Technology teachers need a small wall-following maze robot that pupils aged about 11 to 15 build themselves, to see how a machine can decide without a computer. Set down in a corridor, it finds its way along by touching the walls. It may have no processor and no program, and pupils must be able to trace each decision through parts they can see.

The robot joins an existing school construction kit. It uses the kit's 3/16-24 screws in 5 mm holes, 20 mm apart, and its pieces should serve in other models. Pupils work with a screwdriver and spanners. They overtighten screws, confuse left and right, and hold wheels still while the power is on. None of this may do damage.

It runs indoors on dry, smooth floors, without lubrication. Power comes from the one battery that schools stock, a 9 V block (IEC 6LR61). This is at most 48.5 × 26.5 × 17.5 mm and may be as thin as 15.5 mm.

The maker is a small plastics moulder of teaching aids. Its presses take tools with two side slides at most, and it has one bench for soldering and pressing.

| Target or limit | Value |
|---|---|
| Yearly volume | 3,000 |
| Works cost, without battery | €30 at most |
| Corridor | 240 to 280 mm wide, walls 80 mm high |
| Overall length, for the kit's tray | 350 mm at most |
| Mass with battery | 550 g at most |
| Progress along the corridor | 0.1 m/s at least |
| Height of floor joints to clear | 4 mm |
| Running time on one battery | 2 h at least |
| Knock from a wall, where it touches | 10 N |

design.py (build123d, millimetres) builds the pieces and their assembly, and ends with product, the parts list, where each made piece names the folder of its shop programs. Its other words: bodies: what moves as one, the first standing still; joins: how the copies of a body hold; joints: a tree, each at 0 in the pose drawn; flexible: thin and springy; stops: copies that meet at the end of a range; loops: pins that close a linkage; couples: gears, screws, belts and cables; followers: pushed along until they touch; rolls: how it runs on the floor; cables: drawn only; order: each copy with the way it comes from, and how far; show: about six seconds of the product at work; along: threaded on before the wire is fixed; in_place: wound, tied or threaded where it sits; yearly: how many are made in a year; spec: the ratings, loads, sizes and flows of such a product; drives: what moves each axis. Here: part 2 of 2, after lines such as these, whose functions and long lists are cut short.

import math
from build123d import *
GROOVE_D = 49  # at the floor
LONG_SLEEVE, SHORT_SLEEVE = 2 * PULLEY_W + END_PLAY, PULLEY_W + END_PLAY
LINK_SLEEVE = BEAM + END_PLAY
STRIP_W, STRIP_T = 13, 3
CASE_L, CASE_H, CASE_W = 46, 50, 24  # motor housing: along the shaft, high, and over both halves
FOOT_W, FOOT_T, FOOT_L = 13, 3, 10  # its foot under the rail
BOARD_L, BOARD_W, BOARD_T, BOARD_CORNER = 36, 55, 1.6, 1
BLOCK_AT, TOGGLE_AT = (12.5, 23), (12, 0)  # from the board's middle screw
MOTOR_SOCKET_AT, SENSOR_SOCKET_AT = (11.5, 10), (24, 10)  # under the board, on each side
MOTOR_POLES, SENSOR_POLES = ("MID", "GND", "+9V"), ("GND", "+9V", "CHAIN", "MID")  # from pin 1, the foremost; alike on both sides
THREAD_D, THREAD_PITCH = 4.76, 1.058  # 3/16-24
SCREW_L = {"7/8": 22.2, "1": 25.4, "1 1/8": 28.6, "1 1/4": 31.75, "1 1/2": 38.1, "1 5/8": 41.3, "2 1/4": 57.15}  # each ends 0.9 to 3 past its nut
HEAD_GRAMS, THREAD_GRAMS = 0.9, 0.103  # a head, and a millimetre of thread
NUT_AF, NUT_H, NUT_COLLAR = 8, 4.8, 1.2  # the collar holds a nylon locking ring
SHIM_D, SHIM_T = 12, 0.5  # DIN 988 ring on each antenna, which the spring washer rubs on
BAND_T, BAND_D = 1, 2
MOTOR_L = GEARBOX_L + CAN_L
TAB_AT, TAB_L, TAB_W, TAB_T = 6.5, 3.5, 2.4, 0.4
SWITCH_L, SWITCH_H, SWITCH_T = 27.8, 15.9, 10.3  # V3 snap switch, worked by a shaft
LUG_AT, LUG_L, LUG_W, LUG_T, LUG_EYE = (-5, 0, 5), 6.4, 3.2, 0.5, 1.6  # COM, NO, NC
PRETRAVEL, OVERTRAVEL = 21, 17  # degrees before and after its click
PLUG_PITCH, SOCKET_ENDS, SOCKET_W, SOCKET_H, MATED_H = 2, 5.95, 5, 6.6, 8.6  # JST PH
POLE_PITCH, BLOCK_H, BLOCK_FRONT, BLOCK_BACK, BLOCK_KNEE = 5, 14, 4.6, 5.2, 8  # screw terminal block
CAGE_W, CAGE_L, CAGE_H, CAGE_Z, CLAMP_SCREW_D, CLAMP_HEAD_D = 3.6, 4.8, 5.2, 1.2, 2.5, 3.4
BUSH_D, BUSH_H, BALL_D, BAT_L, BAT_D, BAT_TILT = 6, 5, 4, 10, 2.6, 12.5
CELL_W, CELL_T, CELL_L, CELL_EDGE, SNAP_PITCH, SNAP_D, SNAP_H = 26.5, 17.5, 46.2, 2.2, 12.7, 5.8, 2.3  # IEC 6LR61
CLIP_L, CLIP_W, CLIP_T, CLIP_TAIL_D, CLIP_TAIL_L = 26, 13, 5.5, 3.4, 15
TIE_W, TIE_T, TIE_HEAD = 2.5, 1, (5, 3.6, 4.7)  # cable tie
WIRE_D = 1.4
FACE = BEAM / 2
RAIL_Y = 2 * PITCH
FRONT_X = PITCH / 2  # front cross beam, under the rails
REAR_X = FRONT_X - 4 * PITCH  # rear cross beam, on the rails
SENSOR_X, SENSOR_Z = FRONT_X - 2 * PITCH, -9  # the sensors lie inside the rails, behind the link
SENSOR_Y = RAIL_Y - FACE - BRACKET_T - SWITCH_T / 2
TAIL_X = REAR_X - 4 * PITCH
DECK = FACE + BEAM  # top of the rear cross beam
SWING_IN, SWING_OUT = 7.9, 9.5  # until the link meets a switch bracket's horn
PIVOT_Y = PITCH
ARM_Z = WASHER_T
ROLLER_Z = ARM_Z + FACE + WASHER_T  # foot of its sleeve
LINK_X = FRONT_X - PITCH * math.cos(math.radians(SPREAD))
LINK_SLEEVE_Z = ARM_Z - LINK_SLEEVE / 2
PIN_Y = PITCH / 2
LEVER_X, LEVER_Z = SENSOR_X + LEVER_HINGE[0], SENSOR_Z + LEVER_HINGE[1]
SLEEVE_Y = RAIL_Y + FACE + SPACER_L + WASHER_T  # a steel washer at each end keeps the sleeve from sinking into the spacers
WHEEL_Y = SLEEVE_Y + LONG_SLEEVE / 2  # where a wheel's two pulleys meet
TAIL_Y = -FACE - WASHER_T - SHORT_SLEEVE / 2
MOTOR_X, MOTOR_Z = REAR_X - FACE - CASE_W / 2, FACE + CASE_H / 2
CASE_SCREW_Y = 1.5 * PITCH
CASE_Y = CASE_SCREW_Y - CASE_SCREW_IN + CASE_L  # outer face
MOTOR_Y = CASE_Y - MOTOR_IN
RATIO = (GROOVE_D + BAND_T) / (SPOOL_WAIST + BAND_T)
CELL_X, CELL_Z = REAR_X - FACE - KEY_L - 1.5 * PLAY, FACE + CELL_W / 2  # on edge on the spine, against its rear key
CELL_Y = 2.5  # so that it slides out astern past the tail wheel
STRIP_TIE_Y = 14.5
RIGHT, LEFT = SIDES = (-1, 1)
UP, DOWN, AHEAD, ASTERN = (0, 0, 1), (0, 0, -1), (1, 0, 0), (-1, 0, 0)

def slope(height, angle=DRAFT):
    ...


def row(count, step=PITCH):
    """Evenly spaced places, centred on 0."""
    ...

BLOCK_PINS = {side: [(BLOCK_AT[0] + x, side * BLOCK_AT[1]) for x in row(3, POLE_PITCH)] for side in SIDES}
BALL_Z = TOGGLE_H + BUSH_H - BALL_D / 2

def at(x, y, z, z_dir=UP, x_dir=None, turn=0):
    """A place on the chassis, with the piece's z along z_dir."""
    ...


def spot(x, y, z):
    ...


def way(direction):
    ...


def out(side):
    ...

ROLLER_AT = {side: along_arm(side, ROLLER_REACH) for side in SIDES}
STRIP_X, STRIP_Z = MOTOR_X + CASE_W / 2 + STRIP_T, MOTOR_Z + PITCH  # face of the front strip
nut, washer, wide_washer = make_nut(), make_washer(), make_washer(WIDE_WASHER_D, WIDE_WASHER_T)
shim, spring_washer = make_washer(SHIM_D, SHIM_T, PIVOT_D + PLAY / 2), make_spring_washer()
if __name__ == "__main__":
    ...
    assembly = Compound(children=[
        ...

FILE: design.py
        at(TAIL_X, -FACE, 0, out(RIGHT)) * washer,  # Washer-7
        *[at(STRIP_X, s * CASE_SCREW_Y, STRIP_Z, AHEAD) * washer for s in SIDES],  # Washer
        # under the brackets 10-11 and the pivots 12-13, inside the wheels 14-15 and outside them 16-17
        *[at(SENSOR_X, s * RAIL_Y, -FACE - FOOT_T, DOWN) * washer for s in SIDES],  # Washer
        *[at(FRONT_X, s * PIVOT_Y, -DECK, DOWN) * washer for s in SIDES],  # Washer
        *[at(0, s * SLEEVE_Y, 0, out(-s)) * washer for s in SIDES],  # Washer
        *[at(0, s * (SLEEVE_Y + LONG_SLEEVE), 0, out(s)) * washer for s in SIDES],  # Washer
        *[at(LINK_X, s * PIN_Y, LINK_SLEEVE_Z + LINK_SLEEVE) * wide_washer for s in SIDES],  # Wide washer
        *[at(FRONT_X, s * PIVOT_Y, ARM_Z + FACE) * shim for s in SIDES],  # Friction washer
        *[at(FRONT_X, s * PIVOT_Y, ARM_Z + FACE + SHIM_T) * spring_washer for s in SIDES],  # Spring washer
    ])


# ---------------------------------------------------------------- the product
def copies(name, *numbers):
    return [f"{name}-{n}" for n in numbers]


def put(names, direction, travel=40):
    return {"put": names, "from": way(direction), "travel": travel}


def hinge(name, on, moves, place, axis, **more):
    return {"name": name, "type": "hinge", "on": on, "moves": moves, "at": spot(*place), "axis": way(axis), **more}


def kit_screw(size):
    return {"bought": f"slotted round head machine screw 3/16-24 x {size} in", "material": "steel", "finish": "zinc steel",
            "grams": round(HEAD_GRAMS + THREAD_GRAMS * SCREW_L[size], 1), "threads": [{"male": True, "d": THREAD_D, "pitch": THREAD_PITCH, "from": [0, 0, 0], "to": [0, 0, -SCREW_L[size]]}]}


def wire(finish, *corners):
    """A stranded wire, 0.2 mm2, from corner to corner on the chassis; each bend is as wide as its two legs allow."""
    legs = [Vector(b) - Vector(a) for a, b in zip(corners, corners[1:])]
    turns = [0, *[slope(1, a.get_angle(b) / 2) for a, b in zip(legs, legs[1:])], 0]
    radii = [leg.length / max(a + b, 0.01) for leg, a, b in zip(legs, turns, turns[1:])]
    through = [(Vector(corners[0]), legs[0])]
    for k in range(1, len(legs)):
        reach = min(radii[k - 1:k + 1]) * turns[k]
        for leg, step in ((legs[k - 1], -reach), (legs[k], reach)):
            through.append((Vector(corners[k]) + leg.normalized() * step, leg))
    through.append((Vector(corners[-1]), legs[-1]))
    apart = [through[0]] + [b for a, b in zip(through, through[1:]) if (b[0] - a[0]).length > WIRE_D / 4]
    return {"d": WIRE_D, "finish": finish, "through": [["frame", spot(*place), way(leg)] for place, leg in apart]}


def clip_end(side, rise):
    """Up from the sleeve of the battery's clip."""
    x, y, z = CELL_X - CELL_L - CLIP_T / 2, CELL_Y + side * WIRE_D / 2, CELL_Z + CLIP_L / 2 + CLIP_TAIL_L
    return (x, y, z), (x, y, z + rise)


def under_strip(side, before, after):
    """Along the front strip's lower edge, through its tie."""
    return [(STRIP_X - STRIP_T / 2 + side * WIRE_D / 2, STRIP_TIE_Y + y, STRIP_Z - STRIP_W / 2 - WIRE_D / 2) for y in (-before, -TIE_W / 2, TIE_W / 2, after)]


def clamp_end(pole, lead):
    """Into a clamp of the left terminal block, from outside."""
    x, z = REAR_X + BLOCK_PINS[LEFT][pole][0], DECK + BOARD_T + CAGE_Z + CAGE_H / 2
    return [(x, BLOCK_AT[1] + y, z) for y in (BLOCK_FRONT + lead, BLOCK_FRONT, CAGE_L / 2)]


def motor_end(side, level, lead):
    """From a motor's upper (1) or lower (-1) terminal out through the housing's wall."""
    return [(MOTOR_X, side * y, MOTOR_Z + level * TAB_AT) for y in (MOTOR_Y - MOTOR_L - TAB_L, CASE_Y - CASE_L, CASE_Y - CASE_L - lead)]


def plug_end(side, place, poles, pole, low):
    """From that height up into a plug under the board."""
    x, y = REAR_X + place[0] - row(len(poles), PLUG_PITCH)[poles.index(pole)], side * place[1]
    return [(x, y, z) for z in (low, DECK - MATED_H, DECK - MATED_H + WIRE_D)]


def motor_plug_end(side, pole, low):
    return plug_end(side, MOTOR_SOCKET_AT, MOTOR_POLES, pole, low)


def sensor_lead(finish, side, lug):
    """From the eye of a lug inboard, and up into its plug."""
    x, z = SENSOR_X - (SWITCH_L + LUG_L) / 2 - 1, SENSOR_Z + LUG_AT[lug]
    return wire(finish, *[(x, side * (SENSOR_Y - y), z) for y in (LUG_W / 2, SWITCH_T / 2)], *plug_end(side, SENSOR_SOCKET_AT, SENSOR_POLES, SENSOR_LEADS[side][lug], z))


PLUS, MINUS = 0, 2  # poles of a terminal block, from the rear
COM, NO, NC = 0, 1, 2  # a sensor's lugs
SENSOR_LEADS = {RIGHT: ("MID", "GND", "CHAIN"), LEFT: ("CHAIN", "+9V", "GND")}  # the poles of its plug that they go to
RED, BLACK, ORANGE = "#d8324a plastic", "black plastic", "#f09a50 plastic"
MOTOR = "brushed DC gear motor 20 mm, 10:1, 12 V, 1000 rpm, 0.01 N m, 3 mm D shaft"
SENSOR = "low-torque rotary microswitch V3, changeover, 0.5 mN m, 5 A, solder, with 19 mm roller arm for either end of its shaft"
BLOCK = "terminal block, high form, 3 poles, pcb 5.00 mm, 2.5 mm2, 250 V, 10 A"
TOGGLE = "miniature toggle switch, on-on, SPDT, pcb, 3 A 250 V"
BATTERY = "9 V block battery 6LR61 alkaline, 0.55 Ah, with sleeved snap clip"  # sold apart and snapped together; listed as one unit
MOTOR_RATED, MOTOR_RPM, BAND_EFFICIENCY = 0.01, 720, 0.8  # at the gearbox's shaft, on this battery: 0.31 m/s at the tyre
BAND_GRIP = 2.7  # N: the band slips at a third of the motor's stall torque, and spares its gears
NAMES = {1: "right", 2: "left"}
SIDE = {1: RIGHT, 2: LEFT}


def motor_unit(n):
    """The pulley is pressed on with the gearbox held; then the capacitor and the lead are soldered, and the housing closes."""
    s = SIDE[n]
    return {"group": f"{NAMES[n]} drive", "steps": [
        put([f"Motor-{n}", f"Motor shaft-{n}"], ASTERN), put([f"Motor pulley-{n}"], out(s), 15), put([f"Capacitor-{n}"], out(-s), 10),
        put([f"Housing half-{n}"], AHEAD, 20), put([f"Housing half-{n + 2}"], ASTERN, 20)]}


def sensor_unit(n):
    """Nothing is set: the link takes the arm 12 degrees past its click and lets it 17 back, and the switch allows 17 and 21."""
    s = SIDE[n]
    return {"group": f"{NAMES[n]} sensor", "steps": [
        put([f"Switch bracket-{n}"], UP), put(copies("Switch screw", 2 * n - 1, 2 * n), out(s), 25),
        put([f"Sensor {part}-{n}" for part in ("case", "lever", "roller", "terminals")], out(-s), 20), put(copies("Switch nut", 2 * n - 1, 2 * n), out(-s), 15)]}


def wheel_steps(n):
    """The sleeve lines up the two pulleys' bores while their bolts are tightened."""
    s = SIDE[n]
    return [{"group": f"{NAMES[n]} wheel", "steps": [
                put([f"Pulley-{n}"], out(-s)), {"put": [f"Tyre-{n}"], "in_place": "opened"},  # the tyre is stretched over the rim
                put([f"Pulley-{n + 2}"], out(s), 15), put([f"Long sleeve-{n}"], out(s), 20),
                put(copies("Short bolt", 2 * n - 1, 2 * n), out(-s), 30), put(copies("Nut", 9 + 2 * n, 10 + 2 * n), out(s), 15)]},
            {"group": f"{NAMES[n]} axle", "steps": [
                put([f"Axle screw-{n}"], out(s)), put([f"Spacer-{n + 2}"], out(-s), 60), put([f"Washer-{n + 15}"], out(-s), 50),
                put([f"@{NAMES[n]} wheel"], out(-s), 60), put([f"Washer-{n + 13}"], out(-s), 35), put([f"Spacer-{n}"], out(-s), 35)]},
            put([f"@{NAMES[n]} axle"], out(s)), put([f"Nut-{n + 20}"], out(-s), 12)]


product = {
    "name": "Wall-following maze robot",
    "yearly": 3000,
    "pieces": {
        "Long beam": {"folder": "long_beam", "material": "ABS", "finish": "#62737f plastic"},
        "Short beam": {"folder": "short_beam", "material": "ABS", "finish": "#2257b0 plastic"},
        "Link": {"folder": "short_beam", "material": "ABS", "finish": "#2257b0 plastic"},
        "Spine": {"folder": "spine", "material": "ABS", "finish": "#2257b0 plastic"},
        "Pulley": {"folder": "pulley", "material": "PA6", "finish": "#f7c318 plastic"},
        "Tail wheel": {"folder": "tail_wheel", "material": "acetal (POM)", "finish": "#f7c318 plastic"},  # it skids in every turn
        "Motor pulley": {"folder": "motor_pulley", "material": "acetal (POM)", "finish": "#f7c318 plastic"},
        "Spacer": {"folder": "spacer", "material": "ABS", "finish": "#f7c318 plastic"},
        "Housing half": {"folder": "housing_half", "material": "ABS", "finish": "#dc212b plastic"},
        "Strip": {"folder": "strip", "material": "ABS", "finish": "black plastic"},
        "Switch bracket": {"folder": "switch_bracket", "material": "ABS", "finish": "black plastic"},
        "Long sleeve": {"folder": "long_sleeve", "material": "brass C360", "finish": "brass"},
        "Short sleeve": {"folder": "short_sleeve", "material": "brass C360", "finish": "brass"},
        "Link sleeve": {"folder": "link_sleeve", "material": "brass C360", "finish": "brass"},
        "Pivot sleeve": {"folder": "pivot_sleeve", "material": "brass C360", "finish": "brass"},
        "Board": {"folder": "board", "material": "FR4", "finish": "#c8922e plastic"},
        "Short bolt": kit_screw("7/8"),
        "Roller screw": kit_screw("1"),
        "Frame screw": kit_screw("1 1/8"),
        "Pivot screw": kit_screw("1 1/4"),
        "Strip screw": kit_screw("1 1/2"),
        "Housing screw": kit_screw("1 5/8"),
        "Axle screw": kit_screw("2 1/4"),
        # Drawn to 300 N, which the plastic bears under heads and nuts.
        "Nut": {"bought": "nylon-insert lock nut 3/16-24, 8 across flats, 6 high", "material": "steel", "finish": "zinc steel",
                "threads": [{"male": False, "d": THREAD_D, "pitch": THREAD_PITCH, "from": [0, 0, 0], "to": [0, 0, NUT_H + NUT_COLLAR]}]},
        "Washer": {"bought": "flat washer 3/16 in, 5 x 10 x 0.8", "material": "steel", "finish": "zinc steel"},
        "Wide washer": {"bought": "large flat washer 3/16 in, 5 x 18 x 1", "material": "steel", "finish": "zinc steel"},
        "Friction washer": {"bought": "shim ring 6 x 12 x 0.5, steel, DIN 988", "material": "steel", "finish": "steel"},
        "Spring washer": {"bought": "curved spring washer 6.2 x 12 x 0.15, 1.7 high, 8 N at 0.8", "material": "stainless spring steel 301", "finish": "stainless steel", "flexible": True},
        "Switch screw": {"bought": "ISO4017 M3x18"},
        "Switch nut": {"bought": "ISO10511 M3"},
        "Tyre": {"bought": "rubber tyre ring 45 x 4.5", "material": "rubber NBR", "finish": "black rubber"},
        "Drive band": {"bought": "rubber band 3 x 1, endless, 180 long", "material": "rubber NR", "finish": "#d2a85a rubber", "flexible": True},
        "Strip tie": {"bought": "cable tie 2.5 x 100, black nylon, 80 N", "material": "pa66", "finish": "black plastic", "grams": 0.2, "flexible": True},
        "Motor": {"bought": MOTOR, "material": "steel", "finish": "#6f6a60 steel", "grams": 32},
        "Motor shaft": {"bought": MOTOR, "material": "steel", "finish": "steel", "grams": 0.8},
        "Capacitor": {"bought": "ceramic disc capacitor 100 nF 50 V", "material": "ceramic", "finish": "#c9772b plastic", "grams": 0.15},
        "Sensor case": {"bought": SENSOR, "material": "pbt", "finish": "black plastic", "grams": 6},
        "Sensor lever": {"bought": SENSOR, "material": "stainless steel 301", "finish": "stainless steel", "grams": 0.8},
        "Sensor roller": {"bought": SENSOR, "material": "pa66", "finish": "#ead9bd plastic", "grams": 0.06},
        "Sensor terminals": {"bought": SENSOR, "material": "brass", "finish": "silver-plated", "grams": 0.25},
        "Motor socket": {"bought": "keyed socket JST PH B3B-PH-SM4-TB, 3 poles, 2 A", "material": "pa66", "finish": "#ece6d6 plastic", "grams": 0.3},
        "Motor plug": {"bought": "keyed plug JST PH PHR-3 with crimp contacts, 2 A", "material": "pa66", "finish": "white plastic", "grams": 0.2},
        "Sensor socket": {"bought": "keyed socket JST PH B4B-PH-SM4-TB, 4 poles, 2 A", "material": "pa66", "finish": "#ece6d6 plastic", "grams": 0.35},
        "Sensor plug": {"bought": "keyed plug JST PH PHR-4 with crimp contacts, 2 A", "material": "pa66", "finish": "white plastic", "grams": 0.25},
        "Terminal block": {"bought": BLOCK, "material": "pa66", "finish": "#63b04f plastic", "grams": 1.5},
        "Terminal clamps": {"bought": BLOCK, "material": "brass, tinned", "finish": "tin", "grams": 2.4},
        "Main switch": {"bought": TOGGLE, "material": "thermoset plastic", "finish": "#2a1d1e plastic", "grams": 1.3},
        "Main switch bush": {"bought": TOGGLE, "material": "brass", "finish": "nickel plated", "grams": 0.8},
        "Main switch lever": {"bought": TOGGLE, "material": "brass", "finish": "chrome", "grams": 0.6},
        "Battery": {"bought": BATTERY, "material": "steel case with cells", "finish": "#2b2b2e paint", "grams": 46},
        "Battery clip": {"bought": BATTERY, "material": "pvc", "finish": "black plastic", "grams": 2.4},
    },
    "bodies": {
        "frame": ["Short beam-1"],
        **{f"{NAMES[n]} wheel": [*copies("Pulley", n, n + 2), f"Tyre-{n}", *copies("Short bolt", 2 * n - 1, 2 * n), *copies("Nut", 9 + 2 * n, 10 + 2 * n)] for n in NAMES},
        **{f"{NAMES[n]} rotor": [f"Motor shaft-{n}", f"Motor pulley-{n}"] for n in NAMES},
        **{f"{NAMES[n]} antenna": [f"Long beam-{n + 2}", f"Roller screw-{n}", f"Nut-{n + 7}", f"Washer-{n + 4}", f"Short sleeve-{n}", f"Friction washer-{n}"] for n in NAMES},
        **{f"{NAMES[n]} roller": [f"Pulley-{n + 4}"] for n in NAMES},
        **{f"{NAMES[n]} sensor lever": [f"Sensor lever-{n}", f"Sensor roller-{n}"] for n in NAMES},
        "link": ["Link-1", *copies("Frame screw", 6, 7), *copies("Nut", 6, 7), *copies("Wide washer", 1, 2), *copies("Link sleeve", 1, 2)],
        "tail wheel": ["Tail wheel-1"],
        "main switch lever": ["Main switch lever-1"],
    },
    "joins": [
        *[[f"Motor pulley-{n}", f"Motor shaft-{n}", "press"] for n in NAMES],
        *[[f"Capacitor-{n}", f"Motor-{n}", "solder"] for n in NAMES],
        *[[f"Terminal clamps-{n}", "Board-1", "solder"] for n in NAMES],
        ["Main switch-1", "Board-1", "solder"],
        *[[f"{lead} socket-{n}", "Board-1", "solder"] for lead in ("Motor", "Sensor") for n in NAMES],
        *[[f"{lead} plug-{n}", f"{lead} socket-{n}", "press"] for lead in ("Motor", "Sensor") for n in NAMES],
        ["Battery-1", "Spine-1", "snap"],
        ["Battery clip-1", "Battery-1", "press"],  # its two press studs
        ["Strip tie-1", "Strip-1", "tie"],
    ],
    "joints": [
        *[hinge(f"{NAMES[n]} wheel", "frame", f"{NAMES[n]} wheel", (0, SIDE[n] * WHEEL_Y, 0), out(LEFT)) for n in NAMES],
        *[hinge(f"{NAMES[n]} rotor", "frame", f"{NAMES[n]} rotor", (MOTOR_X, SIDE[n] * MOTOR_Y, MOTOR_Z), out(LEFT)) for n in NAMES],
        hinge("tail wheel", "frame", "tail wheel", (TAIL_X, TAIL_Y, 0), out(LEFT)),
        # The pivots' friction keeps the antennas where the last wall left them: the robot's memory. The sleeves' length sets the spring
        # washers to 8 N, which gives 40 N mm, or 0.33 N at a roller, against 3 N mm from the sensors and the turn.
        hinge("right antenna", "frame", "right antenna", (FRONT_X, -PIVOT_Y, ARM_Z), UP, range=[-SWING_OUT, SWING_IN], holds_by=["Spring washer-1", "Friction washer-1"]),
        hinge("left antenna", "frame", "left antenna", (FRONT_X, PIVOT_Y, ARM_Z), UP, holds_by=["Spring washer-2", "Friction washer-2"]),
        hinge("link", "right antenna", "link", (LINK_X, -PIN_Y, ARM_Z), UP),
        *[hinge(f"{NAMES[n]} roller", f"{NAMES[n]} antenna", f"{NAMES[n]} roller", (*ROLLER_AT[SIDE[n]], ROLLER_Z + SHORT_SLEEVE / 2), UP) for n in NAMES],
        *[hinge(f"{NAMES[n]} sensor", "frame", f"{NAMES[n]} sensor lever", (LEVER_X, SIDE[n] * SENSOR_Y, LEVER_Z), out(RIGHT), range=[-PRETRAVEL, OVERTRAVEL]) for n in NAMES],
        hinge("main switch", "frame", "main switch lever", (REAR_X + TOGGLE_AT[0], TOGGLE_AT[1], DECK + BOARD_T + BALL_Z), out(RIGHT),
              range=[0, 2 * BAT_TILT], holds_by=["Main switch lever-1", "Main switch bush-1"]),
    ],
    "loops": [{"between": ["link", "left antenna"], "at": spot(LINK_X, PIN_Y, ARM_Z), "axis": way(UP)}],
    "stops": [{"joint": "right antenna", "at": SWING_IN, "between": ["Link-1", "Switch bracket-1"]},
              {"joint": "right antenna", "at": -SWING_OUT, "between": ["Link-1", "Switch bracket-2"]}],
    "followers": [{"joint": f"{NAMES[n]} sensor", "between": [f"Sensor roller-{n}", "Link-1"], "toward": -1} for n in NAMES],
    "couples": [{"follows": f"{NAMES[n]} rotor", "drive": f"{NAMES[n]} wheel", "between": [f"Motor pulley-{n}", f"Pulley-{n + 2}"], "belt": f"Drive band-{n}"} for n in NAMES],
    "drives": [{"joint": f"{NAMES[n]} wheel", "by": [f"Motor-{n}", f"Motor shaft-{n}"], "rated": round(MOTOR_RATED * RATIO * BAND_EFFICIENCY, 3),
                "peak": round(BAND_GRIP * (GROOVE_D + BAND_T) / 2000, 3), "speed": round(6 * MOTOR_RPM / RATIO, -1), "brake": False} for n in NAMES],
    "rolls": {"along": [1, 0, 0], "wheels": [["right wheel", "Tyre-1"], ["left wheel", "Tyre-2"], ["tail wheel", "Tail wheel-1"]]},
    # One rail: 9 V from the 6LR61 battery. One motor runs at a time: 0.11 A (over three hours), 0.18 A when a blocked wheel slips its band, and
    # 0.47 A if its pulley is held, which trips the resettable fuse (holds 0.2 A, trips at 0.4). Wires 0.2 mm2, plugs 2 A, switches 3 A and 5 A.
    # Battery plus (red) -> left terminal block -> fuse -> main switch, the only stop control -> +9V. Battery minus (black) -> left block -> GND.
    # Both motor sockets have one pin-out, and so have both sensor sockets. Each lead leaves one pole of its plug empty, and works in either socket.
    # Right motor (orange): upper terminal +9V, lower MID. Left motor (orange): upper GND, lower MID. So the two, which face opposite ways, both drive ahead.
    # Right sensor: COM = MID, NO = GND, NC = CHAIN. Left sensor: COM = CHAIN, NO = +9V, NC = GND.
    # Both click at mid-swing. The left one pressed alone puts MID on +9V and the left motor runs; in every other state MID is on GND and the
    # right one runs. So the motor nearer the last wall drives, the other is shorted and brakes, and without a wall the robot circles.
    # There are no drivers, holding brakes or encoders. The right terminal block is a spare outlet behind the fuse.
    "cables": [
        wire(RED, *clip_end(LEFT, 28), (-96, 8, 74), (-93, 8, 42), *under_strip(RIGHT, 7.5, 25), *clamp_end(PLUS, 13)),
        wire(BLACK, *clip_end(RIGHT, 17), (-107, 5, 63), (-107, 5, 40), *under_strip(LEFT, 11, 21), *clamp_end(MINUS, 10)),
        wire(ORANGE, *motor_end(LEFT, 1, 8), (-71, -3, 38), (-67, -34, 37), (-65.5, -34, 20), (-52.5, -33, -8), *motor_plug_end(RIGHT, "GND", -9)),
        wire(ORANGE, *motor_end(LEFT, -1, 4.7), (-71, 12.3, 26), (-69, -32, 33), (-64.5, -32, 20), (-55, -31.5, -5), *motor_plug_end(RIGHT, "MID", -6)),
        wire(ORANGE, *motor_end(RIGHT, 1, 8), (-73.5, -3, 33), (-69.5, 33, 32), (-68, 33, 19), (-59, 33, 15), (-59.5, 33, -8), *motor_plug_end(LEFT, "+9V", -9)),
        wire(ORANGE, *motor_end(RIGHT, -1, 7), (-72, -9, 23), (-71.5, 30, 21), (-58, 31, 15), (-55, 31, -5), *motor_plug_end(LEFT, "MID", -6)),
        *[sensor_lead(finish, s, lug) for s in SIDES for lug, finish in ((COM, ORANGE), (NO, RED), (NC, BLACK))],
    ],
    "order": [
        # frame
        put(["Short beam-1"], UP), put(copies("Long beam", 1, 2), UP), put(copies("Frame screw", 1, 2), DOWN), put(copies("Washer", 1, 2), UP), put(copies("Nut", 1, 2), UP),
        put(["Short beam-2"], UP), put(copies("Frame screw", 3, 4), UP), put(copies("Nut", 3, 4), DOWN),
        # drives
        motor_unit(1), put(["@right drive"], UP), motor_unit(2), put(["@left drive"], UP),
        put(copies("Housing screw", 1, 2), AHEAD), put(copies("Nut", 17, 18), ASTERN),
        # board, spine and tail wheel
        {"group": "switch board", "steps": [put(["Board-1"], UP), put([*copies("Motor socket", 1, 2), *copies("Sensor socket", 1, 2)], DOWN),
                                            *[put([f"Terminal block-{n}", f"Terminal clamps-{n}"], UP) for n in NAMES],
                                            put(["Main switch-1", "Main switch bush-1", "Main switch lever-1"], UP)]},
        put(["@switch board"], UP, 10), put(["Frame screw-5"], UP), put(["Spine-1"], DOWN), put(["Nut-5"], DOWN),
        {"group": "tail", "steps": [put(["Roller screw-3"], out(RIGHT)), put(["Short sleeve-3"], out(LEFT)), put(["Tail wheel-1"], out(LEFT)), put(["Washer-7"], out(LEFT))]},
        put(["@tail"], out(RIGHT), 20), put(["Nut-10"], out(LEFT), 15),
        # strips across the housings
        put(["Strip-1"], AHEAD), put(copies("Washer", 8, 9), AHEAD), put(copies("Strip screw", 1, 2), AHEAD), put(["Strip-2"], ASTERN), put(copies("Nut", 19, 20), ASTERN),
        # sensors and wheels
        sensor_unit(1), put(["@right sensor"], DOWN), sensor_unit(2), put(["@left sensor"], DOWN),
        put(copies("Short bolt", 5, 6), UP), put(copies("Washer", 10, 11), DOWN), put(copies("Nut", 15, 16), DOWN),
        *wheel_steps(1), *wheel_steps(2),
        # antennas, link and rollers
        put(copies("Washer", 3, 4), UP), put(copies("Long beam", 3, 4), UP), put(copies("Pivot sleeve", 1, 2), UP), put(copies("Friction washer", 1, 2), UP),
        put(copies("Spring washer", 1, 2), UP), put(copies("Pivot screw", 1, 2), UP), put(copies("Washer", 12, 13), DOWN), put(copies("Nut", 23, 24), DOWN),
        {"group": "pinned link", "steps": [put(["Link-1"], UP), put(copies("Frame screw", 6, 7), UP), put(copies("Wide washer", 1, 2), DOWN), put(copies("Link sleeve", 1, 2), DOWN)]},
        put(["@pinned link"], UP), put(copies("Nut", 6, 7), DOWN),
        put(copies("Roller screw", 1, 2), DOWN), put(copies("Washer", 5, 6), UP), put(copies("Short sleeve", 1, 2), UP), put(copies("Pulley", 5, 6), UP), put(copies("Nut", 8, 9), UP),
        # plugs, battery, tie and bands
        put([*copies("Motor plug", 1, 2), *copies("Sensor plug", 1, 2)], DOWN, 10), put(["Battery-1", "Battery clip-1"], ASTERN, 90),
        {"put": ["Strip tie-1"], "in_place": "tied"},
        {"put": copies("Drive band", 1, 2), "in_place": "wound"},  # stretched over the rims
    ],
    "show": [
        {"move": {"roll": 60}, "seconds": 0.8, "steady": True},
        {"move": {"roll": 120, "right antenna": SWING_IN, "right roller": 130}, "seconds": 0.8, "steady": True},
        {"move": {"roll": 195, "right roller": 290}, "seconds": 1, "steady": True},
        {"move": {"roll": 270, "right antenna": -SWING_OUT, "left roller": -160}, "seconds": 1, "steady": True},
        {"move": {"roll": 345, "left roller": -320}, "seconds": 1, "steady": True},
        {"move": {"roll": 420, "right antenna": SWING_IN, "right roller": 450}, "seconds": 1, "steady": True},
        {"move": {"main switch": 2 * BAT_TILT}, "seconds": 0.4},
    ],
    "spec": {"grams": 480,
             "volts": 9,
             "loads": [{"joint": f"{NAMES[n]} antenna", "newtons": 10} for n in NAMES]},  # a wall's knock at full speed, 20 mJ; a tyre pushes with 1.4 N at most
}
